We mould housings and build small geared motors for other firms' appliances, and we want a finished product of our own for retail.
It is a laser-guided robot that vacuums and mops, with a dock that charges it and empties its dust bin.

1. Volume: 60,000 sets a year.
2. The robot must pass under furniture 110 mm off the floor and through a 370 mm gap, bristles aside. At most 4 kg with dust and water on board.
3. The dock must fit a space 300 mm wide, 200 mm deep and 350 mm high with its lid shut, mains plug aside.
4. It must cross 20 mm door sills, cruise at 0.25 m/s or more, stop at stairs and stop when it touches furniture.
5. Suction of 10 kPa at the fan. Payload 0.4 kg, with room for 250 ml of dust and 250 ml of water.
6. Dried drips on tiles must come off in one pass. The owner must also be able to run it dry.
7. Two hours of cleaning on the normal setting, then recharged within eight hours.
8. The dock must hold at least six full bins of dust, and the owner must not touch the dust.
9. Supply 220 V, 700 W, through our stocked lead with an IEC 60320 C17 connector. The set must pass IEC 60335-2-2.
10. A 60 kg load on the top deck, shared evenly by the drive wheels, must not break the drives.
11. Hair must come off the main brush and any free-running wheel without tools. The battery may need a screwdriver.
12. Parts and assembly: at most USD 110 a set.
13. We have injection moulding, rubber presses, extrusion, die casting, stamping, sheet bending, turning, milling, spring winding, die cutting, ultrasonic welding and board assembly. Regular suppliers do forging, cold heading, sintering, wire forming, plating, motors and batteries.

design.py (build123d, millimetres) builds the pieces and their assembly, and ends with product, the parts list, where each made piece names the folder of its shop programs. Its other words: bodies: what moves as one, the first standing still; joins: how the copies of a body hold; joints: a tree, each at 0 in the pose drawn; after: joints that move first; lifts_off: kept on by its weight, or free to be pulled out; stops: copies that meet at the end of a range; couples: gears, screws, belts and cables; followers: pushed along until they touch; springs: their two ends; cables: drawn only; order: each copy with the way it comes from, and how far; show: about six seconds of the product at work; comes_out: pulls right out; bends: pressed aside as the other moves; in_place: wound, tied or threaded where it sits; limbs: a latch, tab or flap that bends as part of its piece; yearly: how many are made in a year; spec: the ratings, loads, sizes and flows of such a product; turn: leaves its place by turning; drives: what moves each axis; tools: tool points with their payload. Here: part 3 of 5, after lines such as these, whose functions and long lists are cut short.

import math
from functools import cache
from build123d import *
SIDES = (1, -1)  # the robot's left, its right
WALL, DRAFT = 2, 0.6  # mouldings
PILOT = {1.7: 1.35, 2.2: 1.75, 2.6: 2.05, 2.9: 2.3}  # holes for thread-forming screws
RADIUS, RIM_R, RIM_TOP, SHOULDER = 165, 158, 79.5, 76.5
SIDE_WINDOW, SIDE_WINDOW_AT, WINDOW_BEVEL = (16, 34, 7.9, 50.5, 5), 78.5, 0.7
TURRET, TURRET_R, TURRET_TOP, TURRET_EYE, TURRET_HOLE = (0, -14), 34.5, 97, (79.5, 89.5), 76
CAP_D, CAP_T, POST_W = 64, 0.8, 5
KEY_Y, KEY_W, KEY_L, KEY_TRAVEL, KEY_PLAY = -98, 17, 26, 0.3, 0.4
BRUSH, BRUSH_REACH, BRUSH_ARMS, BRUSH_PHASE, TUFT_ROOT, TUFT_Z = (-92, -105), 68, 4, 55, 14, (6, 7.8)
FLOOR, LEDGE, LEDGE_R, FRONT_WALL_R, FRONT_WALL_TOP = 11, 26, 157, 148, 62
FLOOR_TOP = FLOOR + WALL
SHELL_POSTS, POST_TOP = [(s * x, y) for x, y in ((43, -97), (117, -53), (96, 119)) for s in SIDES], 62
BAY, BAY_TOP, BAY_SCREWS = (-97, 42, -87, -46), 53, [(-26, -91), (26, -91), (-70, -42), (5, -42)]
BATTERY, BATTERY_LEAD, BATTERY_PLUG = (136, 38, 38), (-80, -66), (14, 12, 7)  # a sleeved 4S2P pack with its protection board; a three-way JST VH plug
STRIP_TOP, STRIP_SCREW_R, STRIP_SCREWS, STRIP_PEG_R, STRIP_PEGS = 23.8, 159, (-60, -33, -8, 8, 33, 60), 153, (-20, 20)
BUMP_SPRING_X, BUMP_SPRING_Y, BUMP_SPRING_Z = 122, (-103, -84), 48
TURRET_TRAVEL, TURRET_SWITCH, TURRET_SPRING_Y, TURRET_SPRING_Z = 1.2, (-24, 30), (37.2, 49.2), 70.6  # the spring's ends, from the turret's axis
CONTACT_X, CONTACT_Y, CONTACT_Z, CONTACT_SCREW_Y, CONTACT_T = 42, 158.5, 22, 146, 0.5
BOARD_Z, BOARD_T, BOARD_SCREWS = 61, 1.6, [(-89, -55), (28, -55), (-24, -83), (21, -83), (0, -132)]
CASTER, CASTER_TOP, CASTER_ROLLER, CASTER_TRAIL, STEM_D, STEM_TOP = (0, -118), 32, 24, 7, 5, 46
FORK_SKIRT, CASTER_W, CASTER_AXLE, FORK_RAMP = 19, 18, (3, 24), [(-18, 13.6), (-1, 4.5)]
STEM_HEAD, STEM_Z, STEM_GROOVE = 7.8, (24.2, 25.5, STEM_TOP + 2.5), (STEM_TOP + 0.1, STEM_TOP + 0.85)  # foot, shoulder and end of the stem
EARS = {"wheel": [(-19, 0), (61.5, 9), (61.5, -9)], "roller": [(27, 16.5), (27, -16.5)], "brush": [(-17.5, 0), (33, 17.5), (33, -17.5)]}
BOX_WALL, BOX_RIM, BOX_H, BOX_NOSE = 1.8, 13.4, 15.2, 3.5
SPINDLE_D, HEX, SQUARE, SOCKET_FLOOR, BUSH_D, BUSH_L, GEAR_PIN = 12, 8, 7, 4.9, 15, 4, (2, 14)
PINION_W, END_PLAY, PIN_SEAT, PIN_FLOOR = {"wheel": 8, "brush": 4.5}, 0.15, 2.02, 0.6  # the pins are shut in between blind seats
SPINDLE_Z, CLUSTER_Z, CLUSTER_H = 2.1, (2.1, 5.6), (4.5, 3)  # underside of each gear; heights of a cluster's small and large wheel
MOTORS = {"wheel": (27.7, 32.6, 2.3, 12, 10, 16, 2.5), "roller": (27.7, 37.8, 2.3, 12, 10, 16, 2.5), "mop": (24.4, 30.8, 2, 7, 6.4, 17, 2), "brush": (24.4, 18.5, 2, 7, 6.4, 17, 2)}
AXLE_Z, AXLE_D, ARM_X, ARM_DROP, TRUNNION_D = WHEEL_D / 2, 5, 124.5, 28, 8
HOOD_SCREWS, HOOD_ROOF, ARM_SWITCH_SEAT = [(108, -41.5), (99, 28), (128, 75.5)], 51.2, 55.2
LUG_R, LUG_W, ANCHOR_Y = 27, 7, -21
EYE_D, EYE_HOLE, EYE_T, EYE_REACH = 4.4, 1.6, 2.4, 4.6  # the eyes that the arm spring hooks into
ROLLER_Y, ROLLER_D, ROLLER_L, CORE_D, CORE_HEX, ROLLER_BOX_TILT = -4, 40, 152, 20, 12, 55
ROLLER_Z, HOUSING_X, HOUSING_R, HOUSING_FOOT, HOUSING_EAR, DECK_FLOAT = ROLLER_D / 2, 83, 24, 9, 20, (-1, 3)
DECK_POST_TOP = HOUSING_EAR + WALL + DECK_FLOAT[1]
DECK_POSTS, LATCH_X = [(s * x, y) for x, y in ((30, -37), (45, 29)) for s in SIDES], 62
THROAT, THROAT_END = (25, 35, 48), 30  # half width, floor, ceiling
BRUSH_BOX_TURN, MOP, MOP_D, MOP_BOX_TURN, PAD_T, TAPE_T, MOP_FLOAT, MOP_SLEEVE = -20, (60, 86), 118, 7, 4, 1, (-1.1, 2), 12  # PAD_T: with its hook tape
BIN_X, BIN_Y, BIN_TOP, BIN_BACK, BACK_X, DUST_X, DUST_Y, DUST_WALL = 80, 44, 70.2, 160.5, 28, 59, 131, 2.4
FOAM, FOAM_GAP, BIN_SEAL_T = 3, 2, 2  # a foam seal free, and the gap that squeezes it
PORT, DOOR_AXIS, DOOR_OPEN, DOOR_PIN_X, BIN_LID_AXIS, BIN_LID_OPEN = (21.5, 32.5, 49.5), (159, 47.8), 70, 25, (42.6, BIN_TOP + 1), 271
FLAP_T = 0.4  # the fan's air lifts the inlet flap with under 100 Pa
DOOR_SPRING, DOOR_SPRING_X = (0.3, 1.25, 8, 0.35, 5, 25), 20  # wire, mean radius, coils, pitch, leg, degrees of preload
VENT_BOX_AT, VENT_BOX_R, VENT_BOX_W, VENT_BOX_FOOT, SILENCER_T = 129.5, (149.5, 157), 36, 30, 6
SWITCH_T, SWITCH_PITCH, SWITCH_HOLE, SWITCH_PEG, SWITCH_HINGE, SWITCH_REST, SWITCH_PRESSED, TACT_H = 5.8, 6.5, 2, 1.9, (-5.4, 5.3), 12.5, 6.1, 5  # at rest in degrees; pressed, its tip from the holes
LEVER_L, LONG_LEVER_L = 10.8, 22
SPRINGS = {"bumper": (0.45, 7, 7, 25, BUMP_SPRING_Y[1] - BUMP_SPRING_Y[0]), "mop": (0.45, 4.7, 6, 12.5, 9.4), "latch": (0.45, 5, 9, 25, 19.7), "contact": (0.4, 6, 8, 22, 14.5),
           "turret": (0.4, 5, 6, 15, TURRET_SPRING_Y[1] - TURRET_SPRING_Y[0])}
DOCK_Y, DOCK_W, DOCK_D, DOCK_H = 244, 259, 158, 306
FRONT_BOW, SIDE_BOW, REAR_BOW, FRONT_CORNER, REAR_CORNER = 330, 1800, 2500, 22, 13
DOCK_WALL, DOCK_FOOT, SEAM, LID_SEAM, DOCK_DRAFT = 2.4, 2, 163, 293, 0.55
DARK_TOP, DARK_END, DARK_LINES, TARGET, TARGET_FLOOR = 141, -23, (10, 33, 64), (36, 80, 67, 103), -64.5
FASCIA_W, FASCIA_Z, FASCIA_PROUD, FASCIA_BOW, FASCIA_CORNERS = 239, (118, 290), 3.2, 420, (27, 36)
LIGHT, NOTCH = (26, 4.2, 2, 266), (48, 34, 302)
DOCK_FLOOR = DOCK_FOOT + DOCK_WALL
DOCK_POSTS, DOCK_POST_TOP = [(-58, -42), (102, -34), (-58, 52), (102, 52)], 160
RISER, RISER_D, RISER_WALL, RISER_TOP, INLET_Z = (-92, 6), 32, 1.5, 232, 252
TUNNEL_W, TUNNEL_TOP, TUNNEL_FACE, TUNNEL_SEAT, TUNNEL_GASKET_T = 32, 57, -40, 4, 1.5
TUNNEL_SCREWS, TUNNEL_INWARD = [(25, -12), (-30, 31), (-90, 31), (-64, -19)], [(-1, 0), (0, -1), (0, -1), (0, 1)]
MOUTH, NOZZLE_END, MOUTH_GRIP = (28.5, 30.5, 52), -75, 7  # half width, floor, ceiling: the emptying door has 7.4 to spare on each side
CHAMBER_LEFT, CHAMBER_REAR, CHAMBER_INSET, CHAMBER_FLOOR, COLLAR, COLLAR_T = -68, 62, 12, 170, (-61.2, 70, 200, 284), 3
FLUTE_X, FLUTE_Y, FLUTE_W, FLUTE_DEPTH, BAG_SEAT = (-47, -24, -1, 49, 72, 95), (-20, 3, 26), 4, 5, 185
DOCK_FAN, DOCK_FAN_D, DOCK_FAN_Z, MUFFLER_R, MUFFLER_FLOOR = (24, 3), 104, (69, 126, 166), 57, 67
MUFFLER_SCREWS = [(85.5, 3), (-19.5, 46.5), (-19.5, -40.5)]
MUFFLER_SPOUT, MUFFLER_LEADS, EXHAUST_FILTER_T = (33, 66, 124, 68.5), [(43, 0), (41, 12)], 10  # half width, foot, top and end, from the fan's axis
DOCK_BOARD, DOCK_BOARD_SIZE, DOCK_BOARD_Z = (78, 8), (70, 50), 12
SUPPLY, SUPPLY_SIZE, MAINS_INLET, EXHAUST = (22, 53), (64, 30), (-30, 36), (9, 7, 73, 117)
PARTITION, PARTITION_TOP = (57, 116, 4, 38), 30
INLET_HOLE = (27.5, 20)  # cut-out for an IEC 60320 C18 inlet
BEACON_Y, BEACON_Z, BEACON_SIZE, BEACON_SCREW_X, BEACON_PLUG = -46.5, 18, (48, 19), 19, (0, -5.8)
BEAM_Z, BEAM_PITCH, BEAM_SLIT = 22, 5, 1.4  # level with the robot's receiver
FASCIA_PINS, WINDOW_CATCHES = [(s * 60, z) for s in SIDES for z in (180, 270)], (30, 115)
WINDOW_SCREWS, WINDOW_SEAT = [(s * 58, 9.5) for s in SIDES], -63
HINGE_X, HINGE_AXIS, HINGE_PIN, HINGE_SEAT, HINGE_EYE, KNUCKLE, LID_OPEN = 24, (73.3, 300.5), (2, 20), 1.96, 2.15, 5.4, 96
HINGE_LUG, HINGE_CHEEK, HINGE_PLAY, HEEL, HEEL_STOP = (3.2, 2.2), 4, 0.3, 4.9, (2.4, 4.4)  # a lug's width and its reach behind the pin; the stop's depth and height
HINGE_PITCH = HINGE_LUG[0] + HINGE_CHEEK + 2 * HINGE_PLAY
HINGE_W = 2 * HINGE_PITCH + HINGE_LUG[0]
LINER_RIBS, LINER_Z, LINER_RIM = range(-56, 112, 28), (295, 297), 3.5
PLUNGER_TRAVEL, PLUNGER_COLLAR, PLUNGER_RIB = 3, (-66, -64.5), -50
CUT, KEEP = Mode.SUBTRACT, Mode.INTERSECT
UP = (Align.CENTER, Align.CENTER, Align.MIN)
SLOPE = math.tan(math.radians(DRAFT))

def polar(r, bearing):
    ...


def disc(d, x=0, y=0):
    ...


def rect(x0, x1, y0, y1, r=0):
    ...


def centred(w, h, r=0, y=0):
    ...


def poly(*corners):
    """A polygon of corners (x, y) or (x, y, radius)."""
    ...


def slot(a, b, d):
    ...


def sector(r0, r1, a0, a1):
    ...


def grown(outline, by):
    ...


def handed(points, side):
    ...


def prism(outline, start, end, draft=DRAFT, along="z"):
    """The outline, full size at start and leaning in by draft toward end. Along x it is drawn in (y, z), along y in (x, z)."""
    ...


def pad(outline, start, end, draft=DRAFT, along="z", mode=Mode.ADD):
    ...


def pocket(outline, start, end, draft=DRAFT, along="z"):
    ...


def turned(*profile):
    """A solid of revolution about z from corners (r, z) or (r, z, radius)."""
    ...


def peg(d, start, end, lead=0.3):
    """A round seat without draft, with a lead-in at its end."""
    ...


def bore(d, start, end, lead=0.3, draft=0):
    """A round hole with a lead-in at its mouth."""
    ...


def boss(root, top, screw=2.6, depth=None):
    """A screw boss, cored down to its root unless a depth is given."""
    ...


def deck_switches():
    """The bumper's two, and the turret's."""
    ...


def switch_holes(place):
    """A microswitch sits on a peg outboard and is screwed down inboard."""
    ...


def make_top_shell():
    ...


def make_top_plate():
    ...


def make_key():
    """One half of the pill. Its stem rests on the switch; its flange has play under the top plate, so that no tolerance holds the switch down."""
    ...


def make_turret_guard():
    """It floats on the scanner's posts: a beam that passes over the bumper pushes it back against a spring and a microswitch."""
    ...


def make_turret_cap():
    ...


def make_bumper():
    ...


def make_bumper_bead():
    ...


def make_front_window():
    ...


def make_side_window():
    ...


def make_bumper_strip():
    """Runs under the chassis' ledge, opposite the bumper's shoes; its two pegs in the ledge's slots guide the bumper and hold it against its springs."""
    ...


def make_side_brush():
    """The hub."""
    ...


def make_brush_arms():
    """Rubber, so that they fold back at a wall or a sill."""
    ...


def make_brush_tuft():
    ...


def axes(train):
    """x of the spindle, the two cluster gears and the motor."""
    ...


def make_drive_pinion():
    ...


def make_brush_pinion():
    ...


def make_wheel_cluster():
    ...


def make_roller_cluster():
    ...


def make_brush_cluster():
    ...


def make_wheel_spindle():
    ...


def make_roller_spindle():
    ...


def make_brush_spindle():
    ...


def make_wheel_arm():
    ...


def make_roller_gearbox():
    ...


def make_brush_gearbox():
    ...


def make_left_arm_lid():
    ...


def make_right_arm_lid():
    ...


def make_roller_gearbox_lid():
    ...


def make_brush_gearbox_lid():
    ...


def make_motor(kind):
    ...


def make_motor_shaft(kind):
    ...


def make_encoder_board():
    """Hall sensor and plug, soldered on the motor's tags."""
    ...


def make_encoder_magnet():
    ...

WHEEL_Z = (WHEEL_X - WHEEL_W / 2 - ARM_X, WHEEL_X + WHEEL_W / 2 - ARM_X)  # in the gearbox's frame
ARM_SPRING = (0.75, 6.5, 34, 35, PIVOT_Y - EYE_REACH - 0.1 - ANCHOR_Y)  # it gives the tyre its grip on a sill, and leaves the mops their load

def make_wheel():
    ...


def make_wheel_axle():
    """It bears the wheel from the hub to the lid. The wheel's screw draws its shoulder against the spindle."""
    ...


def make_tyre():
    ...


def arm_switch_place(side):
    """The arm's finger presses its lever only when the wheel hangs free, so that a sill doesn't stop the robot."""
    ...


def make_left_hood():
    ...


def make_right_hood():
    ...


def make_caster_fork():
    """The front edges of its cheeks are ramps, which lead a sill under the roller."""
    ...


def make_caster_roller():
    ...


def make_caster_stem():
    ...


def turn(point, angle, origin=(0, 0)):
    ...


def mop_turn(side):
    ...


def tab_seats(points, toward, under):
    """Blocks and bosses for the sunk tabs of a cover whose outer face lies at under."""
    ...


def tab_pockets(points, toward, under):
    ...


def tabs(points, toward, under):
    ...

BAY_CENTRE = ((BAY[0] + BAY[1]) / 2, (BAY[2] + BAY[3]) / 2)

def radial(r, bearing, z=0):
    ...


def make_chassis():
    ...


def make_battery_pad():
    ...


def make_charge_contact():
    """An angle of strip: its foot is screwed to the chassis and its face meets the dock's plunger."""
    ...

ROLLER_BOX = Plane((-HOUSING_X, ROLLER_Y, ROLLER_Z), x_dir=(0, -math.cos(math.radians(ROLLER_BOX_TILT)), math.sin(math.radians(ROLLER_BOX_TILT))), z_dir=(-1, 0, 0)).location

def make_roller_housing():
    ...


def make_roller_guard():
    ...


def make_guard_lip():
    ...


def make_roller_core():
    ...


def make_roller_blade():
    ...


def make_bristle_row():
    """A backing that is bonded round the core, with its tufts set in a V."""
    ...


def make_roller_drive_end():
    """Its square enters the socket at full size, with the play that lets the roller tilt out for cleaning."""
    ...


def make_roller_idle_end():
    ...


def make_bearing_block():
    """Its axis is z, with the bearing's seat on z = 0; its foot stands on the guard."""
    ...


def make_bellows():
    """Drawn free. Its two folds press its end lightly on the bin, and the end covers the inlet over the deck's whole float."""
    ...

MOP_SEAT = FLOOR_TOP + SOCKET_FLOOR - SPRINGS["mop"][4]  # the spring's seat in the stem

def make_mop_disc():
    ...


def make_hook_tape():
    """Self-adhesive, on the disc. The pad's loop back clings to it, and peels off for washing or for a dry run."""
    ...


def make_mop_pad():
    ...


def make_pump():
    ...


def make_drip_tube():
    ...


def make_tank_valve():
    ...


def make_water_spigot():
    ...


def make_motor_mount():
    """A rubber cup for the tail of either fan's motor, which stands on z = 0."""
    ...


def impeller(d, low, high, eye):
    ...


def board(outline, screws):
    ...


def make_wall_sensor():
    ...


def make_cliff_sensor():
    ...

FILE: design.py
def make_switch():
    """A 13 x 6 lever microswitch, about its middle plane."""
    with BuildPart() as p:
        pad(rect(-6.4, 6.4, -1.5, 5, 0.4) - [disc(SWITCH_HOLE, k * SWITCH_PITCH / 2) for k in SIDES], -SWITCH_T / 2, SWITCH_T / 2, 0)
        pocket(disc(1.3, *SWITCH_HINGE), -1.7, 1.7, 0)
        for x in (-5.08, 0, 5.08):
            pad(rect(x - 0.25, x + 0.25, -5, -1.5), -0.6, 0.6, 0)
    return p.part


def make_switch_lever(length=LEVER_L):
    with BuildPart() as p:
        pad(disc(1.2) + rect(0, length, -0.15, 0.15), -1.6, 1.6, 0)
    return p.part


def make_tact_switch():
    with BuildPart() as p:
        Box(6, 6, 3.5, align=UP)
        pocket(disc(3.6), 3.5, 1.5, 0)
    return p.part


def make_tact_plunger():
    with BuildPart() as p:
        add(peg(3.5, 1.5 + KEY_TRAVEL, TACT_H))
    return p.part


def ring(outside, inside, height):
    with BuildPart() as p:
        Cylinder(outside / 2, height, align=UP)
        Hole(inside / 2)
    return p.part


def coil(spring):
    wire, outside, _, _, fitted = spring
    return ring(outside, outside - 2 * wire, fitted)


def make_arm_spring():
    return coil(ARM_SPRING)


def make_bumper_spring():
    return coil(SPRINGS["bumper"])


def make_mop_spring():
    return coil(SPRINGS["mop"])


def make_latch_spring():
    return coil(SPRINGS["latch"])


def make_turret_spring():
    return coil(SPRINGS["turret"])


def make_contact_spring():
    return coil(SPRINGS["contact"])


def make_pin(d, length):
    with BuildPart() as p:
        Cylinder(d / 2, length, align=UP)
        chamfer(p.edges().filter_by(GeomType.CIRCLE), d / 10)
    return p.part

def make_screw(d, length, machine=False):
    """A pan head with a cross recess; a thread-forming screw has a pointed tip."""
    head, high = (d, 0.8 * d) if machine else (0.945 * d, 0.83 * d)
    point, tip = (0.3, d / 2 - 0.3) if machine else (0.8 * d, 0.1 * d)
    with BuildPart() as p:
        add(turned((0, -length), (tip, -length), (d / 2, point - length), (d / 2, 0), (head, 0), (head, high, 0.45 * high), (0, high)))
        pocket(centred(d, 0.24 * d) + centred(0.24 * d, d), high, 0.45 * high, 0)
    return p.part


def make_e_clip():
    with BuildPart() as p:
        pad(disc(9) - disc(4) - poly((0, 0), (-3.4, 5), (3.4, 5)) - rect(-1.6, 1.6, 0, 5), 0, 0.7, 0)
    return p.part


# ---------------------------------------------------------------- dock
@cache
def dock_plan(inset=0):
    """The dock's outline under the lid: four shallow bows with round corners."""
    with BuildSketch() as s:
        for bow, reach, way in ((FRONT_BOW, DOCK_D, 90), (REAR_BOW, DOCK_D, 270), (SIDE_BOW, DOCK_W, 0), (SIDE_BOW, DOCK_W, 180)):
            add(Rot(0, 0, way) * Pos(bow - reach / 2, 0) * disc(2 * (bow - inset)), mode=Mode.ADD if way == 90 else KEEP)
        fillet([v for v in s.vertices() if v.Y < 0], FRONT_CORNER - inset)
        fillet([v for v in s.vertices() if v.Y > 0], max(REAR_CORNER - inset, 3))
    return s.sketch


def lean(z):
    """How far the dock's walls have drawn in at height z."""
    return (LID_SEAM - z) * math.tan(math.radians(DOCK_DRAFT))


def dock_body(low, high, inset=0):
    return prism(dock_plan(inset + lean(high)), high, low, DOCK_DRAFT)


def tunnel_plan(grow=0):
    """The air way from the nozzle round to the riser. With the duct cover as its floor it is 32 x 24."""
    face, wide, half, (x, y) = TUNNEL_FACE + DOCK_WALL, MOUTH[0] + 3, TUNNEL_W / 2, RISER
    plan = poly((wide, face), (wide, face + 3), (half, face + 18, 10), (half, y + half, 35), (x - half, y + half, half - 0.1), (x - half, y - half, half - 0.1), (-half, y - half, 7), (-half, face + 16, 7), (-wide, face + 3), (-wide, face))
    return grown(plan, grow) if grow else plan


def tunnel_tabs(reach):
    return [(x + u * reach, y + v * reach) for (x, y), (u, v) in zip(TUNNEL_SCREWS, TUNNEL_INWARD)]


def corners(centre, size, edge=4.5):
    """The four screws of a board."""
    return [(centre[0] + i * (size[0] / 2 - edge), centre[1] + k * (size[1] / 2 - edge)) for i in SIDES for k in SIDES]


def mouth(grow=0):
    half, low, high = MOUTH
    return rect(-half - grow, half + grow, low - grow, high + grow, 2 + grow)


def rear_openings():
    count, pitch, low, high = EXHAUST
    x, z = MAINS_INLET
    return [slot((at, low), (at, high), 3.4) for at in (DOCK_FAN[0] + (k - (count - 1) / 2) * pitch for k in range(count))] + [Pos(x, z) * centred(*INLET_HOLE, 1)]


def front_holes():
    """For the nozzle and for the window's screws."""
    return [prism(mouth(WALL + 0.05), -90, TUNNEL_FACE + 3.2, 0, "y"), *[prism(disc(PILOT[2.6], *at), -90, WINDOW_SEAT + 7.2, 0, "y") for at in WINDOW_SCREWS]]


def make_dock_base():
    with BuildPart() as p:
        add(dock_body(DOCK_FOOT, SEAM))
        chamfer(p.faces().sort_by(Axis.Z)[-1].edges(), 0.4)
        add(dock_body(DOCK_FLOOR, SEAM, DOCK_WALL), mode=CUT)
        # inside
        pad(dock_plan(lean(SEAM) + 1.4) - dock_plan(lean(SEAM) + DOCK_WALL), SEAM, SEAM + 2, 0)
        add((dock_body(DOCK_FLOOR, DARK_TOP - 4, 1) - dock_body(DOCK_FLOOR, DARK_TOP - 4, DOCK_WALL + 0.7)) & prism(rect(-140, 140, DARK_END - 4, DARK_END + 4), DOCK_FLOOR, DARK_TOP))  # the window's catches hook behind these ribs
        pocket(rect(-140, 140, DOCK_FLOOR, DARK_TOP + 0.2), -90, DARK_END, 0, "y")
        pocket(rect(-140, 140, -90, DARK_END) - dock_plan(lean(DOCK_FOOT) + DOCK_WALL + 0.2), DOCK_FOOT, DOCK_FLOOR, 0)
        pad(tunnel_plan(DOCK_WALL), DOCK_FLOOR, TUNNEL_TOP)
        pad(tunnel_plan(TUNNEL_SEAT + 2.6), DOCK_FLOOR, DOCK_FLOOR + 3, 0)
        tab_seats(TUNNEL_SCREWS, tunnel_tabs(2), DOCK_FOOT)
        pocket(tunnel_plan(), DOCK_FOOT, TUNNEL_TOP - DOCK_WALL)
        pocket(tunnel_plan(TUNNEL_SEAT + 0.2) + [slot(at, to, 9.2) for at, to in zip(TUNNEL_SCREWS, tunnel_tabs(3))], DOCK_FOOT, DOCK_FOOT + WALL + 1, 0)
        tab_pockets(TUNNEL_SCREWS, tunnel_tabs(0.2), DOCK_FOOT)
        for x, z in WINDOW_SCREWS:
            pad(rect(x - 2.6, x + 2.6, WINDOW_SEAT, WINDOW_SEAT + 8.6), DOCK_FLOOR, z + 2.6)
        add(front_holes(), mode=CUT)
        x0, x1, y0, y1 = PARTITION  # the 19 V lead runs behind this wall, away from the mains
        pad(rect(x0, x1 + WALL, y0, y1 + WALL, 3) - rect(x0 - 5, x1, y0 - 5, y1, 1), DOCK_FLOOR, PARTITION_TOP)
        with Locations(RISER):
            pad(disc(RISER_D + 3.4), TUNNEL_TOP, TUNNEL_TOP + 8)
            bore(RISER_D + 0.2, TUNNEL_TOP + 8, TUNNEL_TOP, 0.6)
            pocket(disc(RISER_D - 2 * RISER_WALL), TUNNEL_TOP - 3, TUNNEL_TOP, 0)
        with Locations(*DOCK_POSTS):
            pad(disc(20.4), DOCK_FLOOR, DOCK_POST_TOP)
            pocket(disc(16), DOCK_FOOT, DOCK_POST_TOP - DOCK_WALL)
            pocket(disc(3.2), DOCK_POST_TOP - 3, DOCK_POST_TOP, 0)
        with Locations(*corners(DOCK_BOARD, DOCK_BOARD_SIZE), *corners(SUPPLY, SUPPLY_SIZE)):
            boss(DOCK_FLOOR, DOCK_BOARD_Z)
        for s in SIDES:  # seats of the contact springs
            x = s * CONTACT_X
            pad(rect(x - 4.5, x + 4.5, PLUNGER_RIB - 0.2, PLUNGER_RIB + 2.2) + rect(x - 0.8, x + 0.8, PLUNGER_RIB, PLUNGER_RIB + 4), DOCK_FLOOR, CONTACT_Z + 5)
        pocket(Compound(rear_openings()), 90, 70, 0, "y")
    return p.part


def make_duct_cover():
    """It rises into the tunnel: its top is the air way's floor, level with the nozzle's, and sweeps up under the riser."""
    x, floor = RISER[0], MOUTH[1]
    under = lambda wall: prism(poly((60, 0), (60, floor - wall), (x - 2 - 0.5 * wall, floor - wall, 20 + wall), (x - 14 - 2 * wall, floor + 16 + wall), (x - 30, floor + 16 + wall), (x - 30, 0)), -60, 60, 0, "y")
    with BuildPart() as p:
        pad(tunnel_plan(TUNNEL_SEAT), DOCK_FOOT, DOCK_FOOT + WALL, 0)
        add(prism(tunnel_plan(-0.3), DOCK_FOOT + WALL, TUNNEL_TOP) & under(0))
        tabs(TUNNEL_SCREWS, tunnel_tabs(3), DOCK_FOOT)
        add(prism(tunnel_plan(-0.3 - WALL), DOCK_FOOT, floor + 14) & under(WALL), mode=CUT)
    return p.part


def make_tunnel_gasket():
    with BuildPart() as p:
        pad(tunnel_plan(TUNNEL_SEAT) - tunnel_plan(), 0, TUNNEL_GASKET_T, 0)
    return p.part


def make_nozzle():
    """A stiff pipe from the tunnel to the soft mouth. The beacon's board is screwed on under it; the snout narrows the middle beam to 2 degrees a side,
    and shades each side beam from the other half of the room."""
    half, low, high = MOUTH
    snout_end = NOZZLE_END + MOUTH_GRIP
    with BuildPart() as p:
        for end in (NOZZLE_END, TUNNEL_FACE + DOCK_WALL):
            pad(mouth(WALL), BEACON_Y, end, along="y")
        pad(rect(-half - 4, half + 4, (low + high) / 2 - 0.8, (low + high) / 2 + 0.8) + rect(-0.8, 0.8, high, high + 4), BEACON_Y, TUNNEL_FACE + 0.35, along="y")  # stops on the tunnel's face
        pad(rect(-4, 4, BEAM_Z - 4.2, low - 1), BEACON_Y, snout_end, along="y")
        add(prism(poly((-2.2, BEACON_Y), (2.2, BEACON_Y), (2.1, BEACON_Y - 6), (BEAM_SLIT / 2, snout_end), (-BEAM_SLIT / 2, snout_end), (-2.1, BEACON_Y - 6)), 0, low, 0)
            & prism(rect(-5, 5, BEAM_Z - 2.6, BEAM_Z + 4), BEACON_Y, snout_end, along="y"), mode=CUT)
        for s in SIDES:
            x = s * BEACON_SCREW_X
            pad(disc(5.6, x, BEACON_Z) + rect(x - 0.8, x + 0.8, BEACON_Z, low - 1), BEACON_Y, BEACON_Y - 9, along="y")
            pocket(disc(PILOT[2.6], x, BEACON_Z), BEACON_Y, BEACON_Y - 7.5, along="y")
        pocket(mouth(0.15), NOZZLE_END, TUNNEL_FACE + DOCK_WALL, along="y")
    return p.part


def catch_x(z):
    """The face of the base's rib at height z."""
    return DOCK_W / 2 - DARK_END ** 2 / (2 * SIDE_BOW) - lean(z) - DOCK_WALL - 0.7


def make_dock_window():
    x0, x1, low, high = TARGET
    shell = dock_body(DOCK_FOOT, DARK_TOP)
    with BuildPart() as p:
        add(shell - dock_body(DOCK_FOOT, DARK_TOP, DOCK_WALL))
        pocket(rect(-140, 140, DARK_END - 0.2, 90), 0, SEAM, 0)
        for z in DARK_LINES:
            add(prism(rect(-140, 140, -90, 0), z - 0.5, z + 0.5, 0) - dock_body(z - 2, z + 2, 0.5), mode=CUT)
        inner = dock_body(DOCK_FOOT, DARK_TOP, 1)
        for s in SIDES:  # recesses by which the robot's laser knows the dock
            add(prism(rect(s * (x0 - 2), s * (x1 + 2), low - 2, high + 2, 3), -80, TARGET_FLOOR + WALL, 2, "y") & inner)
            pocket(rect(s * x0, s * x1, low, high, 1.5), -80, TARGET_FLOOR, 2, "y")
        # behind the robot
        for s in SIDES:
            pad(disc(10, s * CONTACT_X, CONTACT_Z), -73, -78, along="y")
            pad(disc(10, s * CONTACT_X, CONTACT_Z), -73, PLUNGER_COLLAR[0] - PLUNGER_TRAVEL, along="y")
            pocket(disc(6.25, s * CONTACT_X, CONTACT_Z), -80, -60, 0, "y")
            for z in WINDOW_CATCHES:
                x, y = catch_x(z - 5) - 0.1, DARK_END
                catch = poly(*handed([(x - 1.6, y - 29), (x - 1.1, y + 8), (x - 0.2, y + 8), (x + 0.6, y + 4.8), (x + 0.6, y + 3.8), (x, y + 3.8), (x, y - 0.2), (x + 1.5, y - 0.2), (x + 1.2, y - 20)], s))
                add(prism(catch, z - 5, z + 5, 0) & prism(rect(-140, 140, z - 3, z + 3), y - 30, y + 9, along="y") & inner)
        for at in WINDOW_SCREWS:  # the mains lie behind this window: it comes off only with a tool
            add(prism(disc(9.4, *at), -73, WINDOW_SEAT, along="y") & inner)
            pocket(disc(5.8, *at), -75, WINDOW_SEAT - WALL, along="y")
            pocket(disc(2.9, *at), WINDOW_SEAT - WALL, WINDOW_SEAT, 0, "y")
        pocket(mouth(4.5), -80, -70, 0, "y")
    return p.part


def make_dock_mouth():
    """Stretched over the nozzle, which bears the vacuum; its short lip follows the robot's round back."""
    with BuildPart() as p:
        pad(mouth(4), NOZZLE_END + MOUTH_GRIP, -86, 0, "y")
        pocket(mouth(1.6), -90, -50, 0, "y")
        pocket(disc(2 * (RADIUS - 1.1), 0, -DOCK_Y), 0, 70, 0)
    return p.part


PLUNGER_Z = [DOCK_Y + y - CONTACT_Y for y in (*PLUNGER_COLLAR, PLUNGER_RIB - 1)]  # its collar's two faces and its end


def make_contact_plunger():
    """Along z from its nose."""
    a, b, end = PLUNGER_Z
    with BuildPart() as p:
        add(turned((0, 0), (3, 0, 1.5), (3, a), (4.4, a, 0.3), (4.4, b, 0.3), (2.4, b), (2.4, end, 0.5), (0, end)))
    return p.part


def sleeve_holes():
    return [disc(3.2, *at) for at in FASCIA_PINS] + [light_outline(2.05)]


def make_dock_sleeve():
    with BuildPart() as p:
        add(dock_body(SEAM, LID_SEAM))
        chamfer(p.faces().sort_by(Axis.Z)[0].edges(), 0.3)
        add(dock_body(SEAM, LID_SEAM, DOCK_WALL), mode=CUT)
        # rebates for the base and the bag chamber, and holes behind the fascia
        pocket(dock_plan(lean(SEAM) + 1.25), SEAM, SEAM + 2.2, 0)
        pocket(dock_plan(1.2), LID_SEAM, LID_SEAM - DOCK_WALL, 0)
        pocket(Compound(sleeve_holes()), -90, -60, 0, "y")
    return p.part


def fascia_outline():
    low, high = FASCIA_Z
    with BuildSketch() as s:
        add(rect(-FASCIA_W / 2, FASCIA_W / 2, low - 10, high))
        with Locations((0, low + FASCIA_BOW)):
            Circle(FASCIA_BOW, mode=KEEP)
        fillet(s.vertices().sort_by(Axis.Y)[2:], FASCIA_CORNERS[0])
        fillet(s.vertices().sort_by(Axis.Y)[:2], FASCIA_CORNERS[1])
    return s.sketch


def light_outline(grow=0):
    w, h, r, z = LIGHT
    return centred(w + 2 * grow, h + 2 * grow, r + grow, z)


def make_fascia():
    low, high = FASCIA_Z[0] - 2, FASCIA_Z[1] + 2
    outside = dock_body(low, high, -FASCIA_PROUD)
    with BuildPart() as p:
        add(outside - dock_body(low, high, -0.1))
        pad(fascia_outline(), -45, -85, 1, "y", KEEP)
        for at in FASCIA_PINS:
            add(prism(disc(3, *at), -80, -69, along="y") & dock_body(low, high, -1))
        pocket(light_outline(), -90, -70, 0, "y")
    return p.part


def make_light_guide():
    back = lean(LIGHT[3]) - DOCK_D / 2
    with BuildPart() as p:
        pad(light_outline(-0.1), back + 0.3, back - FASCIA_PROUD + 0.2, 0, "y")
        pad(light_outline(2), back + 0.25, back + 2, 0, "y")  # flange and lamp socket
        pad(disc(5.8, 0, LIGHT[3]), back + 2, back + 6, along="y")
        pocket(disc(3.06, 0, LIGHT[3]), back + 6, back + 1.2, 0, "y")
    return p.part


def make_lamp():
    with BuildPart() as p:
        add(turned((0, 0), (1.9, 0), (1.9, 1), (1.5, 1), (1.5, 5.2, 1.4), (0, 5.2)))
        with GridLocations(2.5, 0, 2, 1):
            pad(centred(0.5, 0.5), 0, -4, 0)
    return p.part


def chamber_plan(inset=0):
    with BuildSketch() as s:
        add(rect(CHAMBER_LEFT + inset, DOCK_W / 2 - CHAMBER_INSET - inset, -90, CHAMBER_REAR - inset))
        with Locations((0, FRONT_BOW - DOCK_D / 2)):
            Circle(FRONT_BOW - CHAMBER_INSET - inset, mode=KEEP)
        fillet(s.vertices(), 12 - inset)
    return s.sketch


def flutes(inset=0):
    """Upright folds in the chamber's walls. They stiffen them against the fan's 20 kPa, and hold the bag off them."""
    bow, right, deep = FRONT_BOW - CHAMBER_INSET, DOCK_W / 2 - CHAMBER_INSET, FLUTE_DEPTH - FLUTE_W / 2
    front = [(x, FRONT_BOW - DOCK_D / 2 - math.sqrt(bow ** 2 - x ** 2)) for x in FLUTE_X]
    lines = [*[((x, y - 6), (x, y + deep)) for x, y in front], *[((x, CHAMBER_REAR + 6), (x, CHAMBER_REAR - deep)) for x in FLUTE_X], *[((right + 6, y), (right - deep, y)) for y in FLUTE_Y]]
    return [slot(*ends, FLUTE_W + 2 * inset) for ends in lines]


def fluted(inset, top, foot):
    return prism(chamber_plan(inset), top, foot) - [prism(flute, top, foot, -DRAFT) for flute in flutes(inset)]


def make_bag_chamber():
    """With the deck under the lid."""
    floor, (y, z), (face, wide, seat, _) = CHAMBER_FLOOR + DOCK_WALL, HINGE_AXIS, COLLAR
    with BuildPart() as p:
        pad(dock_plan(1.35), LID_SEAM, LID_SEAM - DOCK_WALL, 0)
        add(fluted(0, LID_SEAM - DOCK_WALL, CHAMBER_FLOOR))
        add(fluted(2.2, LID_SEAM, floor), mode=CUT)
        for angle, end in ((0, 82), (30, 80), (150, 74), (180, 66), (210, 74), (330, 78)):  # the bag lies on these ribs, and the air runs between them to the filter
            pad(Pos(*DOCK_FAN) * Rot(0, 0, angle) * rect(42, end, -0.8, 0.8), floor, BAG_SEAT - 1)
        for s in SIDES:
            edge = RISER[1] + s * (wide / 2 + 0.1)
            lip = face + COLLAR_T + 0.05 - (INLET_Z - floor) * SLOPE
            pad(rect(CHAMBER_LEFT + 1.6, lip + 3.7, edge, edge + s * 3) + rect(lip, lip + 3.7, edge - s * 4, edge + s), floor, INLET_Z + 10)  # these rails wedge the bag's collar against the spout's gasket
            pad(rect(CHAMBER_LEFT + 1.6, face + 3, RISER[1] + s * 20 - 1, RISER[1] + s * 20 + 1), floor, seat)
            (lug_w, back), (deep, high), front = HINGE_LUG, HEEL_STOP, y - KNUCKLE / 2
            lug = poly((front - deep - 2, LID_SEAM), (y + back + 0.1, LID_SEAM), (y + back, z + back, 2.1), (front - 1, z + back, 2.6))
            with Locations((s * HINGE_X, 0)):  # the hinge's three lugs; the wall between them stops the liner's heels
                with GridLocations(HINGE_PITCH, 0, 3, 1):
                    add(prism(lug, -lug_w, lug_w, 0, "x") & prism(centred(lug_w, 20, y=y), LID_SEAM, DOCK_H))
                pad(rect(-HINGE_PITCH, HINGE_PITCH, front - deep, front), LID_SEAM, LID_SEAM + high)
                pocket(disc(HINGE_EYE, y, z), -HINGE_W / 2, HINGE_W / 2, 0, "x")
        pocket(disc(RISER_D - 0.9, RISER[1], INLET_Z), CHAMBER_LEFT - 1, face, 0, "x")
        with Locations(DOCK_FAN):
            pad(disc(2 * MUFFLER_R) - disc(2 * MUFFLER_R - 4), CHAMBER_FLOOR, DOCK_POST_TOP)
            pad(disc(73) - disc(69.6), floor, floor + 6)  # holds the filter over the grille
            pocket(Compound([sector(r, r + 7, a + 5, a + 55) for r in (5, 14.5) for a in range(0, 360, 60)]), CHAMBER_FLOOR, floor, 0)
        with Locations(*DOCK_POSTS):
            boss(CHAMBER_FLOOR, DOCK_POST_TOP, 2.9)
        with Locations(*MUFFLER_SCREWS):
            boss(CHAMBER_FLOOR, DOCK_POST_TOP, 2.9)
    return p.part


SPOUT_END = COLLAR[0] - 0.8 - RISER[0]  # from the riser's axis


def elbow_rooms():
    """The upright bore with the corner, and the spout's bore."""
    r = RISER_D / 2
    upright = turned((0, RISER_TOP - 8), (r + 0.6, RISER_TOP - 8), (r + 0.1, RISER_TOP - 7.4), (r + 0.1, RISER_TOP), (r - 1.5, RISER_TOP), (r - 1.9, INLET_Z + r - 2.1, r - 2.2), (0, INLET_Z + r - 2.1))
    return upright, prism(disc(RISER_D - 5, 0, INLET_Z), SPOUT_END, 0, along="x")


def make_elbow():
    r = RISER_D / 2
    with BuildPart() as p:
        add(turned((0, RISER_TOP - 8), (r + 2.1, RISER_TOP - 8), (r + 2.1, RISER_TOP + 1), (r + 0.4, RISER_TOP + 3), (r + 0.1, INLET_Z + r, r - 0.1), (0, INLET_Z + r)))
        pad(disc(RISER_D - 1, 0, INLET_Z), 0, SPOUT_END, 0, "x")
        for room in elbow_rooms():
            add(room, mode=CUT)
    return p.part


def make_spout_gasket():
    """Its x points down."""
    with BuildPart() as p:
        pad(rect(-28, 21, -29, 29, 3) - disc(RISER_D - 1), 0, 6, 0)
    return p.part


def make_riser():
    return ring(RISER_D, RISER_D - 2 * RISER_WALL, RISER_TOP - TUNNEL_TOP)


def make_bag():
    face, _, _, top = COLLAR
    with BuildPart() as p:
        for inset, mode in ((0, Mode.ADD), (0.8, CUT)):
            pad((chamber_plan(4.5 + inset) - flutes(4.5 + inset)) & rect(face + 7 + inset, 140, -90, 90), BAG_SEAT + 1.5 + inset, top + 6 - inset, 0, mode=mode)
            pad(disc(44 - 2 * inset, RISER[1], INLET_Z), face + COLLAR_T, face + 7.5 + inset, 0, "x", mode)
    return p.part


def make_bag_collar():
    face, wide, low, top = COLLAR
    y = RISER[1]
    with BuildPart() as p:
        pad(rect(y - wide / 2, y + wide / 2, low, top - 6, 4) + rect(y - 20, y + 20, top - 20, top + 6, 8) - disc(RISER_D - 5, y, INLET_Z) - slot((y - 7, top - 2), (y + 7, top - 2), 8), face, face + COLLAR_T, 0, "x")
    return p.part


def make_bag_sensor():
    with BuildPart() as p:
        pad(centred(16, 10, 1), 0, 4, 0)
    return p.part


def make_fan_filter():
    with BuildPart() as p:
        Cylinder(35.2, 6, align=UP)
    return p.part


def make_filter_cage():
    """Pushed on the filter's ring. It keeps the bag off the filter; with the bag lying on it, the air still comes in between its legs."""
    under = BAG_SEAT - 1.6
    with BuildPart() as p:
        pad(disc(76.6) - [sector(r, r + 11, a + 4, a + 56) for r in (9, 22.5) for a in range(0, 360, 60)], under, BAG_SEAT, 0)
        for a in range(0, 360, 60):
            pad(sector(36.35, 38.3, a - 7, a + 7), under, CHAMBER_FLOOR + DOCK_WALL)
    return p.part


def make_dock_fan_gasket():
    return ring(72, 46, 6)


def make_dock_fan():
    foot, low, high = DOCK_FAN_Z
    r = DOCK_FAN_D / 2
    with BuildPart() as p:
        add(turned((4.05, foot), (14, foot), (14, foot + 13), (34, foot + 14, 4), (34, low), (r, low), (r, high, 8), (19, high), (19, high - 5.5), (38, high - 5.5), (40, high - 1), (r - 1, high - 1, 7), (r - 1, low + 1), (33, low + 1), (33, low - 12),
                   (20.5, low - 12), (20.5, foot + 16), (4.05, foot + 16)))
        with PolarLocations(43, 6):
            pocket(centred(12, 24, 3), low - 1, low + 2, 0)
    return p.part


def make_dock_fan_rotor():
    foot, low, high = DOCK_FAN_Z
    with BuildPart() as p:
        pad(disc(8), foot + 1, high - 12, 0)
        pad(disc(40), foot + 18, low - 10, 0)
        impeller(DOCK_FAN_D - 14, high - 17, high - 6.5, 34)
    return p.part


def muffler_spout(inset=0):
    half, low, high, _ = MUFFLER_SPOUT
    return rect(inset - half, half - inset, low + inset, high - inset, 4 - inset)


def spout_room():
    return prism(muffler_spout(DOCK_WALL), MUFFLER_SPOUT[3], 40, along="y")


def make_muffler():
    """Closed but for its spout, which leads the motor's air through a filter to the rear slots: none of it reaches the boards."""
    under, rim = MUFFLER_FLOOR - DOCK_WALL, DOCK_POST_TOP - DOCK_WALL
    ears = [(x - DOCK_FAN[0], y - DOCK_FAN[1]) for x, y in MUFFLER_SCREWS]
    with BuildPart() as p:
        pad(disc(2 * MUFFLER_R) + [slot((0, 0), at, 8) for at in ears], DOCK_POST_TOP, rim, 0)
        pad(disc(2 * MUFFLER_R), rim, under)
        pad(muffler_spout(), 42, MUFFLER_SPOUT[3], along="y")
        pocket(disc(2 * MUFFLER_R - 4.4), DOCK_POST_TOP, MUFFLER_FLOOR)
        add(spout_room(), mode=CUT)
        pad(disc(37.8) - disc(33.7), MUFFLER_FLOOR, MUFFLER_FLOOR + 10)
        with Locations(*MUFFLER_LEADS):
            pocket(disc(2.6), under, MUFFLER_FLOOR, 0)
        with Locations(*ears):
            pocket(disc(3.2), rim, DOCK_POST_TOP, 0)
    return p.part


def make_exhaust_filter():
    """A plug in the muffler's spout, which the dock's rear wall shuts in."""
    with BuildPart() as p:
        pad(muffler_spout(DOCK_WALL - 0.4), 0, EXHAUST_FILTER_T, 0)
    return p.part


LID_FOOT, LID_UNDER = LID_SEAM + 0.7, DOCK_H - DOCK_WALL


def lid_cuts():
    """The finger notch; then the room to swing and the two hinge pockets."""
    (wide, narrow, high), (y, z) = NOTCH, HINGE_AXIS
    notch = poly((-wide / 2, LID_SEAM), (wide / 2, LID_SEAM), (narrow / 2, high, 2), (-narrow / 2, high, 2))
    return [prism(notch, -90, -70, 0, "y") & prism(rect(-40, 40, -90, -75), LID_SEAM, DOCK_H, 2), prism(rect(y, 90, LID_SEAM - 1, z - 1) - disc(2 * (z - LID_SEAM - 0.2), y, z), -140, 140, 0, "x"),
            *[prism(rect(s * (HINGE_X - HINGE_W / 2 - 0.6), s * (HINGE_X + HINGE_W / 2 + HINGE_PIN[1] + 2), y - 1, 90), LID_FOOT, LID_UNDER) for s in SIDES]]


def make_dock_lid():
    """Open, it stands on its liner's heels; a push of 4 N at its tip then tilts the whole dock."""
    wide, foot, under = NOTCH[0], LID_FOOT, LID_UNDER
    with BuildPart() as p:
        pad(dock_plan(), foot, DOCK_H)
        chamfer(p.faces().sort_by(Axis.Z)[-1].edges(), 1.7)
        pocket(dock_plan(2.2) - rect(-wide / 2 - 2, wide / 2 + 2, -90, -73.5), foot, under)
        for cut in lid_cuts():
            add(cut, mode=CUT)
        # underside: a tongue that locates the liner, ribs beside it, and ribs between the hinges
        pad((chamber_plan(-3.6) - chamber_plan(-2.55)) & rect(-140, 140, -90, CHAMBER_REAR - 14), under, under - 1.5, 0)
        for x in (-108, -84):
            pad(rect(x - 0.6, x + 0.6, -52, 60), under, under - 3)
        for x in (-6, 6):
            pad(rect(x - 0.7, x + 0.7, CHAMBER_REAR + 2.7, DOCK_D / 2 - 1.5), under, HINGE_AXIS[1] - 1)
    return p.part


def make_lid_liner():
    """Its ribs are welded to the lid: the two make a box that bears the fan's 20 kPa. Each hinge is a fork, whose heels stop the open lid."""
    (y, z), (low, high), r, edge = HINGE_AXIS, LINER_Z, KNUCKLE / 2, CHAMBER_REAR + LINER_RIM
    heel = turn((-r, -HEEL), LID_OPEN, HINGE_AXIS)
    arm = poly((CHAMBER_REAR - 2, low), (edge, low), (edge + 1, z - r, 1), (y, z - r), heel, (heel[0] - 0.1, z + r, 1), (edge, z + r), (CHAMBER_REAR - 2, high))
    web = poly((-10, high), (edge, high), (y - 3, z), (y - 3, LID_UNDER), (30, LID_UNDER))
    with BuildPart() as p:
        pad(chamber_plan(-LINER_RIM), low, high, 0)
        with Locations(*[(s * HINGE_X + k * HINGE_PITCH / 2, 0) for s in SIDES for k in SIDES]):
            pad(arm - disc(HINGE_SEAT, y, z), -HINGE_CHEEK / 2, HINGE_CHEEK / 2, 0, "x")
            add(prism(web, -HINGE_CHEEK, HINGE_CHEEK, 0, "x") & prism(rect(-1.7, 1.7, -11, y - 3), high, DOCK_H))
        for s in SIDES:
            pad(disc(2.4, 20 + s * 50, FRONT_BOW - DOCK_D / 2 - math.sqrt((FRONT_BOW - CHAMBER_INSET + 2.2) ** 2 - (20 + s * 50) ** 2)), low, LID_SEAM, 0)  # rests
        pad(chamber_plan(-2.5) - chamber_plan(-1), high, LID_UNDER)
        for x in LINER_RIBS:
            pad(rect(x - 0.75, x + 0.75, -90, 90) & chamber_plan(-1.8), high, LID_UNDER)
    return p.part


def make_lid_gasket():
    """The lid's weight lays it on the deck, and the fan's suction squeezes it."""
    with BuildPart() as p:
        pad(chamber_plan(-0.8) - chamber_plan(2.4), 0, FOAM, 0)
    return p.part


def make_dock_board():
    return board(centred(*DOCK_BOARD_SIZE), corners((0, 0), DOCK_BOARD_SIZE))


def make_beacon_board():
    return board(centred(*BEACON_SIZE), [(s * BEACON_SCREW_X, 0) for s in SIDES])


def make_power_supply():
    with BuildPart() as p:
        add(board(centred(*SUPPLY_SIZE), corners((0, 0), SUPPLY_SIZE)))
        pad(centred(18, 20, 1), BOARD_T, 20, 0)
        for x, y, d, h in ((-17, 5, 12, 19), (16, 5, 8, 14), (16, -6, 8, 14)):
            pad(disc(d, x, y), BOARD_T, h, 0)
        for k in SIDES:
            pad(rect(k * 25, k * 31, -4, 4), BOARD_T, 9, 0)
    return p.part


def make_mains_inlet():
    """IEC 60320 C18, snap-in; its flange lies on z = 0."""
    w, h = INLET_HOLE
    with BuildPart() as p:
        pad(centred(31, 24, 2), 0, 3, 0)
        pad(centred(w - 0.4, h - 0.4, 2.3), 0, -16, 0)
        pocket(poly((-12.3, 8.3), (12.3, 8.3), (12.3, -3.3), (7.3, -8.3), (-7.3, -8.3), (-12.3, -3.3)), 3, -13.5, 0)
        for s in SIDES:
            pad(poly(*handed([(w / 2 - 0.5, -DOCK_WALL - 0.1), (w / 2 + 0.7, -DOCK_WALL - 0.1), (w / 2 - 0.5, -DOCK_WALL - 7)], s)), -4, 4, 0, "y")
        with GridLocations(14, 0, 2, 1):
            pad(centred(2, 4), 1.5, -13.5, 0)
            pad(centred(0.8, 6.3), -16, -24, 0)
    return p.part


def make_foot():
    with BuildPart() as p:
        pad(disc(12), 0, -DOCK_FOOT, 17)
    return p.part


def make_bush():
    return ring(BUSH_D, SPINDLE_D, BUSH_L)


def make_mop_sleeve():
    return ring(3.2, 2.4, MOP_SLEEVE)


# ---------------------------------------------------------------- places
FLIP, TO_FRONT, TO_REAR = Rot(180, 0, 0), Rot(90, 0, 0), Rot(-90, 0, 0)  # they turn z down, to -y and to +y
DOCK = Pos(0, DOCK_Y)
WHEEL_BOXES = [Plane((s * ARM_X, 0, AXLE_Z), x_dir=(0, 1, 0), z_dir=(s, 0, 0)).location for s in SIDES]
MOP_PLACES = [Pos(s * MOP[0], MOP[1]) * Rot(0, 0, mop_turn(s)) for s in SIDES]
BRUSH_BOXES = [Pos(*BRUSH, LEDGE) * Rot(0, 0, BRUSH_BOX_TURN), *[place * Pos(0, 0, FLOOR_TOP) for place in MOP_PLACES]]
BOXES = [*[("wheel", box) for box in WHEEL_BOXES], ("roller", ROLLER_BOX), *[("brush", box) for box in BRUSH_BOXES]]
MOTOR_PLACES = [box * Pos(axes(train)[3], 0) * (Pos(0, 0, BOX_H) * FLIP if train == "brush" else Pos()) for train, box in BOXES]
ROLLER = ROLLER_BOX * Pos(0, 0, -HOUSING_X)
IDLE_END = ROLLER * FLIP * Pos(0, 0, ROLLER_L / 2)
BEARING_SEAT = Plane((ROLLER_L / 2 + WALL + 0.8, ROLLER_Y, ROLLER_Z), x_dir=(0, 1, 0), z_dir=(1, 0, 0)).location
SWITCHES = [*deck_switches(), *[arm_switch_place(s) for s in SIDES]]  # bumper, bumper, turret, wheel, wheel
SWITCH_SCREWS = [Pos(*switch_holes(place)[1], place.position.Z) * turn_ * Pos(0, 0, SWITCH_T / 2) for place, turn_ in zip(SWITCHES, 3 * [FLIP] + 2 * [Pos()])]
LEVERS = [place * Pos(*SWITCH_HINGE) * Rot(0, 0, SWITCH_REST) for place in SWITCHES]
BOARD_TOP, BATTERY_TOP = BOARD_Z + BOARD_T, FLOOR_TOP + 0.6 + BATTERY[2] + BATTERY_PLUG[2]
BAY_WALLS = [(0, BAY[3] - BAY_CENTRE[1]), (90, BAY[1] - BAY_CENTRE[0]), (180, BAY[3] - BAY_CENTRE[1]), (270, BAY[1] - BAY_CENTRE[0])]  # bearing and distance
BATTERY_PADS = [*[Pos(BAY_CENTRE[0] + s * 25, BAY_CENTRE[1], BAY_TOP) * FLIP for s in SIDES], *[Pos(*BAY_CENTRE) * radial(r, a, FLOOR) * Rot(-90 - DRAFT, 0, 0) * Pos(0, (FLOOR - BAY_TOP) / 2) for a, r in BAY_WALLS]]
TACTS = [Pos(s * KEY_L / 2, KEY_Y, BOARD_TOP) for s in SIDES]
ARM_SPRING_X, ARM_SPRING_Z, FLAP_TOP, BAG_SENSOR_Z = ARM_X + BOX_RIM + EYE_T / 2, AXLE_Z + LUG_R, THROAT[2] + 2, 212
FLAP = Pos(0, BIN_Y + WALL + (BIN_TOP - FLAP_TOP) * SLOPE + FLAP_T, FLAP_TOP) * Rot(90 + DRAFT, 0, 0)
LAMP = DOCK * Pos(0, lean(LIGHT[3]) - DOCK_D / 2 + 7, LIGHT[3]) * TO_FRONT
SILENCER = radial(VENT_BOX_R[1] - 0.2, VENT_BOX_AT) * TO_FRONT
BEACON = DOCK * Pos(0, BEACON_Y + BOARD_T, BEACON_Z) * TO_FRONT

INLET = DOCK * Pos(0, DOCK_D / 2 - REAR_BOW) * Rot(0, 0, -math.degrees(MAINS_INLET[0] / REAR_BOW)) * Pos(0, REAR_BOW - lean(MAINS_INLET[1]), MAINS_INLET[1]) * Rot(-90 - DOCK_DRAFT, 0, 0)
BAG = DOCK * Pos(COLLAR[0], 0, INLET_Z) * Rot(0, DRAFT, 0) * Pos(-COLLAR[0], 0, -INLET_Z)  # it leans with its rails
SPOUT = DOCK * Pos(CHAMBER_LEFT + 2.2 + (LID_SEAM - INLET_Z) * SLOPE, RISER[1], INLET_Z) * Rot(0, 90 - DRAFT, 0)
DOOR_SPRING_PLACE = Pos(DOOR_SPRING_X, *DOOR_AXIS)
FILTER_FACE = Pos(0, BIN_Y + WALL + FOAM_GAP, BIN_TOP) * Rot(90 + DRAFT, 0, 0) * Pos(0, -BIN_TOP)
BAG_SENSOR = DOCK * Pos(CHAMBER_LEFT + (LID_SEAM - DOCK_WALL - BAG_SENSOR_Z) * SLOPE, RISER[1], BAG_SENSOR_Z) * Rot(0, -90 - DRAFT, 0)


def cluster_places(train):
    """In each gearbox the cluster next to the spindle, then the one next to the motor."""
    return [box * Pos(x, 0, z) for kind, box in BOXES if kind == train for x, z in zip(axes(train)[1:3], CLUSTER_Z)]


def motor_screw_places(motors, kind):
    return [place * Pos(0, k * MOTORS[kind][5] / 2, BOX_WALL) for place in motors for k in SIDES]


def above(points, z):
    return [Pos(*at, z) for at in points]


def below(points, z):
    return [Pos(*at, z) * FLIP for at in points]


def both(x, y):
    return [(s * x, y) for s in SIDES]


if __name__ == "__main__":
    key, side_window, tuft, blade, bristles, disc_, mop_pad = make_key(), make_side_window(), make_brush_tuft(), make_roller_blade(), make_bristle_row(), make_mop_disc(), make_mop_pad()
    arm, wheel, axle, tyre, brush_tub, brush_lid = make_wheel_arm(), make_wheel(), make_wheel_axle(), make_tyre(), make_brush_gearbox(), make_brush_gearbox_lid()
    drive_pinion, brush_pinion, wheel_spindle, brush_spindle = make_drive_pinion(), make_brush_pinion(), make_wheel_spindle(), make_brush_spindle()
    wheel_cluster, roller_cluster, brush_cluster = make_wheel_cluster(), make_roller_cluster(), make_brush_cluster()
    motor, shaft = {kind: make_motor(kind) for kind in MOTORS}, {kind: make_motor_shaft(kind) for kind in MOTORS}
    encoder, magnet, bush, pin, sleeve, washer = make_encoder_board(), make_encoder_magnet(), make_bush(), make_pin(*GEAR_PIN), make_mop_sleeve(), ring(7, 3.2, 0.5)
    switch, lever, tact, tact_plunger, cliff, wall_sensor = make_switch(), make_switch_lever(), make_tact_switch(), make_tact_plunger(), make_cliff_sensor(), make_wall_sensor()
    arm_spring, bumper_spring, mop_spring, contact_spring = make_arm_spring(), make_bumper_spring(), make_mop_spring(), make_contact_spring()
    contact, plunger, valve, spigot, mount, foot = make_charge_contact(), make_contact_plunger(), make_tank_valve(), make_water_spigot(), make_motor_mount(), make_foot()
    drip_tube, hook_tape, long_lever, hinge_pin, screw = make_drip_tube(), make_hook_tape(), make_switch_lever(LONG_LEVER_L), make_pin(*HINGE_PIN), cache(make_screw)
    battery_pad = make_battery_pad()
    assembly = Compound(children=[
        # robot: body and skin
        Pos() * make_chassis(),  # Chassis-1
        Pos() * make_top_shell(),  # Top shell-1
        *[at * screw(2.9, 9.5) for at in below(SHELL_POSTS, POST_TOP - WALL)],  # Shell screw
        Pos() * make_top_plate(),  # Top plate-1
        *[Pos(0, KEY_Y) * Rot(0, 0, a) * key for a in (0, 180)],  # Key
        Pos(*TURRET) * make_turret_guard(),  # Turret guard-1
        Pos(*TURRET, TURRET_TOP - CAP_T) * make_turret_cap(),  # Turret cap-1
        Pos(TURRET[0], TURRET[1] + TURRET_SPRING_Y[0], TURRET_SPRING_Z) * TO_REAR * make_turret_spring(),  # Turret spring-1
        Pos() * make_bumper(),  # Bumper-1
        Pos() * make_bumper_bead(),  # Bumper bead-1
        Pos() * make_front_window(),  # Front window-1
        *[Rot(0, 0, s * SIDE_WINDOW_AT) * side_window for s in SIDES],  # Side window
        Pos() * make_bumper_strip(),  # Bumper strip-1
        *[at * screw(2.2, 6.5) for at in below([polar(STRIP_SCREW_R, a) for a in STRIP_SCREWS], STRIP_TOP + 0.6)],  # Strip screw
        *[at * TO_REAR * bumper_spring for at in above(both(BUMP_SPRING_X, BUMP_SPRING_Y[0]), BUMP_SPRING_Z)],  # Bumper spring
        # gearboxes: left wheel, right wheel, roller, side brush, left mop, right mop
        *[box * arm for box in WHEEL_BOXES],  # Wheel arm
        WHEEL_BOXES[0] * make_left_arm_lid(),  # Left arm lid-1
        WHEEL_BOXES[1] * make_right_arm_lid(),  # Right arm lid-1
        *[box * at * screw(2.2, 6.5) for box in WHEEL_BOXES for at in above(EARS["wheel"], BOX_H)],  # Arm screw
        ROLLER_BOX * make_roller_gearbox(),  # Roller gearbox-1
        ROLLER_BOX * make_roller_gearbox_lid(),  # Roller gearbox lid-1
        *[ROLLER_BOX * at * screw(2.6, 22) for at in above(EARS["roller"], BOX_H)],  # Roller gearbox screw
        *[box * brush_tub for box in BRUSH_BOXES],  # Brush gearbox
        *[box * brush_lid for box in BRUSH_BOXES],  # Brush gearbox lid
        *[box * at * screw(2.6, 10) for box in BRUSH_BOXES for at in above(EARS["brush"], BOX_H)],  # Brush gearbox screw
        *[box * Pos(0, 0, BOX_WALL - BUSH_L) * bush for _, box in BOXES],  # Bush
        *[box * Pos(x, 0, PIN_FLOOR) * pin for train, box in BOXES for x in axes(train)[1:3]],  # Gear pin
        *[box * wheel_spindle for box in WHEEL_BOXES],  # Wheel spindle
        ROLLER_BOX * make_roller_spindle(),  # Roller spindle-1
        *[box * brush_spindle for box in BRUSH_BOXES],  # Brush spindle
        *[at * wheel_cluster for at in cluster_places("wheel")],  # Wheel cluster
        *[at * roller_cluster for at in cluster_places("roller")],  # Roller cluster
        *[at * brush_cluster for at in cluster_places("brush")],  # Brush cluster
        *[at * Pos(0, 0, 5) * drive_pinion for at in MOTOR_PLACES[:3]],  # Drive pinion
        *[at * Pos(0, 0, 2.1) * brush_pinion for at in MOTOR_PLACES[3:]],  # Brush pinion
        *[at * motor["wheel"] for at in MOTOR_PLACES[:2]],  # Wheel motor
        *[at * shaft["wheel"] for at in MOTOR_PLACES[:2]],  # Wheel motor shaft
        *[at * encoder for at in MOTOR_PLACES[:2]],  # Encoder board
        *[at * magnet for at in MOTOR_PLACES[:2]],  # Encoder magnet
        MOTOR_PLACES[2] * motor["roller"],  # Roller motor-1
        MOTOR_PLACES[2] * shaft["roller"],  # Roller motor shaft-1
        MOTOR_PLACES[3] * motor["brush"],  # Brush motor-1
        MOTOR_PLACES[3] * shaft["brush"],  # Brush motor shaft-1
        *[at * motor["mop"] for at in MOTOR_PLACES[4:]],  # Mop motor
        *[at * shaft["mop"] for at in MOTOR_PLACES[4:]],  # Mop motor shaft
        *[at * screw(2.5, 5, True) for at in motor_screw_places(MOTOR_PLACES[:3], "wheel")],  # Motor screw
        *[at * screw(2, 4, True) for at in motor_screw_places(MOTOR_PLACES[3:], "mop")],  # Small motor screw
        # wheels and caster
        *[box * wheel for box in WHEEL_BOXES],  # Wheel
        *[box * tyre for box in WHEEL_BOXES],  # Tyre
        *[box * axle for box in WHEEL_BOXES],  # Wheel axle
        *[box * Pos(0, 0, WHEEL_Z[0] + 3) * FLIP * screw(2.5, 6, True) for box in WHEEL_BOXES],  # Wheel screw
        BRUSH_BOXES[0] * Pos(0, 0, SOCKET_FLOOR - WALL) * FLIP * screw(2.2, 9.5),  # Hub screw-1
        Pos() * make_left_hood(),  # Left hood-1
        Pos() * make_right_hood(),  # Right hood-1
        *[at * screw(2.6, 8) for s in SIDES for at in above(handed(HOOD_SCREWS, s), AXLE_Z + WALL)],  # Hood screw
        *[at * TO_REAR * arm_spring for at in above(both(ARM_SPRING_X, ANCHOR_Y), ARM_SPRING_Z)],  # Arm spring
        Pos(*CASTER) * make_caster_fork(),  # Caster fork-1
        Pos(*CASTER) * make_caster_stem(),  # Caster stem-1
        Pos(*CASTER, STEM_GROOVE[0]) * make_e_clip(),  # Caster clip-1
        Pos(CASTER[0], CASTER[1] + CASTER_TRAIL, CASTER_ROLLER / 2) * Rot(0, 90, 0) * make_caster_roller(),  # Caster roller-1
        Pos(CASTER[0] - CASTER_AXLE[1] / 2, CASTER[1] + CASTER_TRAIL, CASTER_ROLLER / 2) * Rot(0, 90, 0) * make_pin(*CASTER_AXLE),  # Caster axle-1
        # roller deck
        Pos() * make_roller_housing(),  # Roller housing-1
        *[at * washer for at in above(DECK_POSTS, DECK_POST_TOP)],  # Deck washer
        *[at * screw(2.6, 8) for at in above(DECK_POSTS, DECK_POST_TOP + 0.5)],  # Deck screw
        Pos() * make_roller_guard(),  # Roller guard-1
        Pos(0, ROLLER_Y + 17.5, HOUSING_FOOT - WALL) * make_guard_lip(),  # Guard lip-1
        Pos() * make_bellows(),  # Bellows-1
        ROLLER * make_roller_core(),  # Roller core-1
        *[ROLLER * Rot(0, 0, a) * blade for a in (0, 180)],  # Roller blade
        *[ROLLER * Rot(0, 0, a) * bristles for a in (0, 180)],  # Bristle row
        ROLLER * Pos(0, 0, ROLLER_L / 2) * make_roller_drive_end(),  # Roller drive end-1
        IDLE_END * make_roller_idle_end(),  # Roller idle end-1
        IDLE_END * Pos(0, 0, -5.2) * make_pin(3, 12),  # Roller pin-1
        BEARING_SEAT * ring(5.2, 3, 4),  # Bearing inner ring-1
        BEARING_SEAT * ring(10, 5.3, 4),  # Bearing outer ring-1
        BEARING_SEAT * make_bearing_block(),  # Bearing block-1
        # side brush and mops
        Pos(*BRUSH) * Rot(0, 0, BRUSH_PHASE) * make_side_brush(),  # Side brush-1
        Pos(*BRUSH) * Rot(0, 0, BRUSH_PHASE) * make_brush_arms(),  # Brush arms-1
        *[Pos(*BRUSH) * Rot(0, 0, BRUSH_PHASE + 360 * k / BRUSH_ARMS) * tuft for k in range(BRUSH_ARMS)],  # Brush tuft
        *[at * disc_ for at in MOP_PLACES],  # Mop disc
        *[at * Pos(0, 0, PAD_T - TAPE_T) * hook_tape for at in MOP_PLACES],  # Hook tape
        *[at * mop_pad for at in MOP_PLACES],  # Mop pad
        *[at * Pos(0, 0, MOP_SEAT) * mop_spring for at in MOP_PLACES],  # Mop spring
        *[box * Pos(0, 0, SOCKET_FLOOR - MOP_SLEEVE) * sleeve for box in BRUSH_BOXES[1:]],  # Mop sleeve
        *[box * Pos(0, 0, SOCKET_FLOOR - MOP_SLEEVE) * FLIP * screw(2.2, 19) for box in BRUSH_BOXES[1:]],  # Mop screw
        Pos() * make_pump(),  # Pump-1
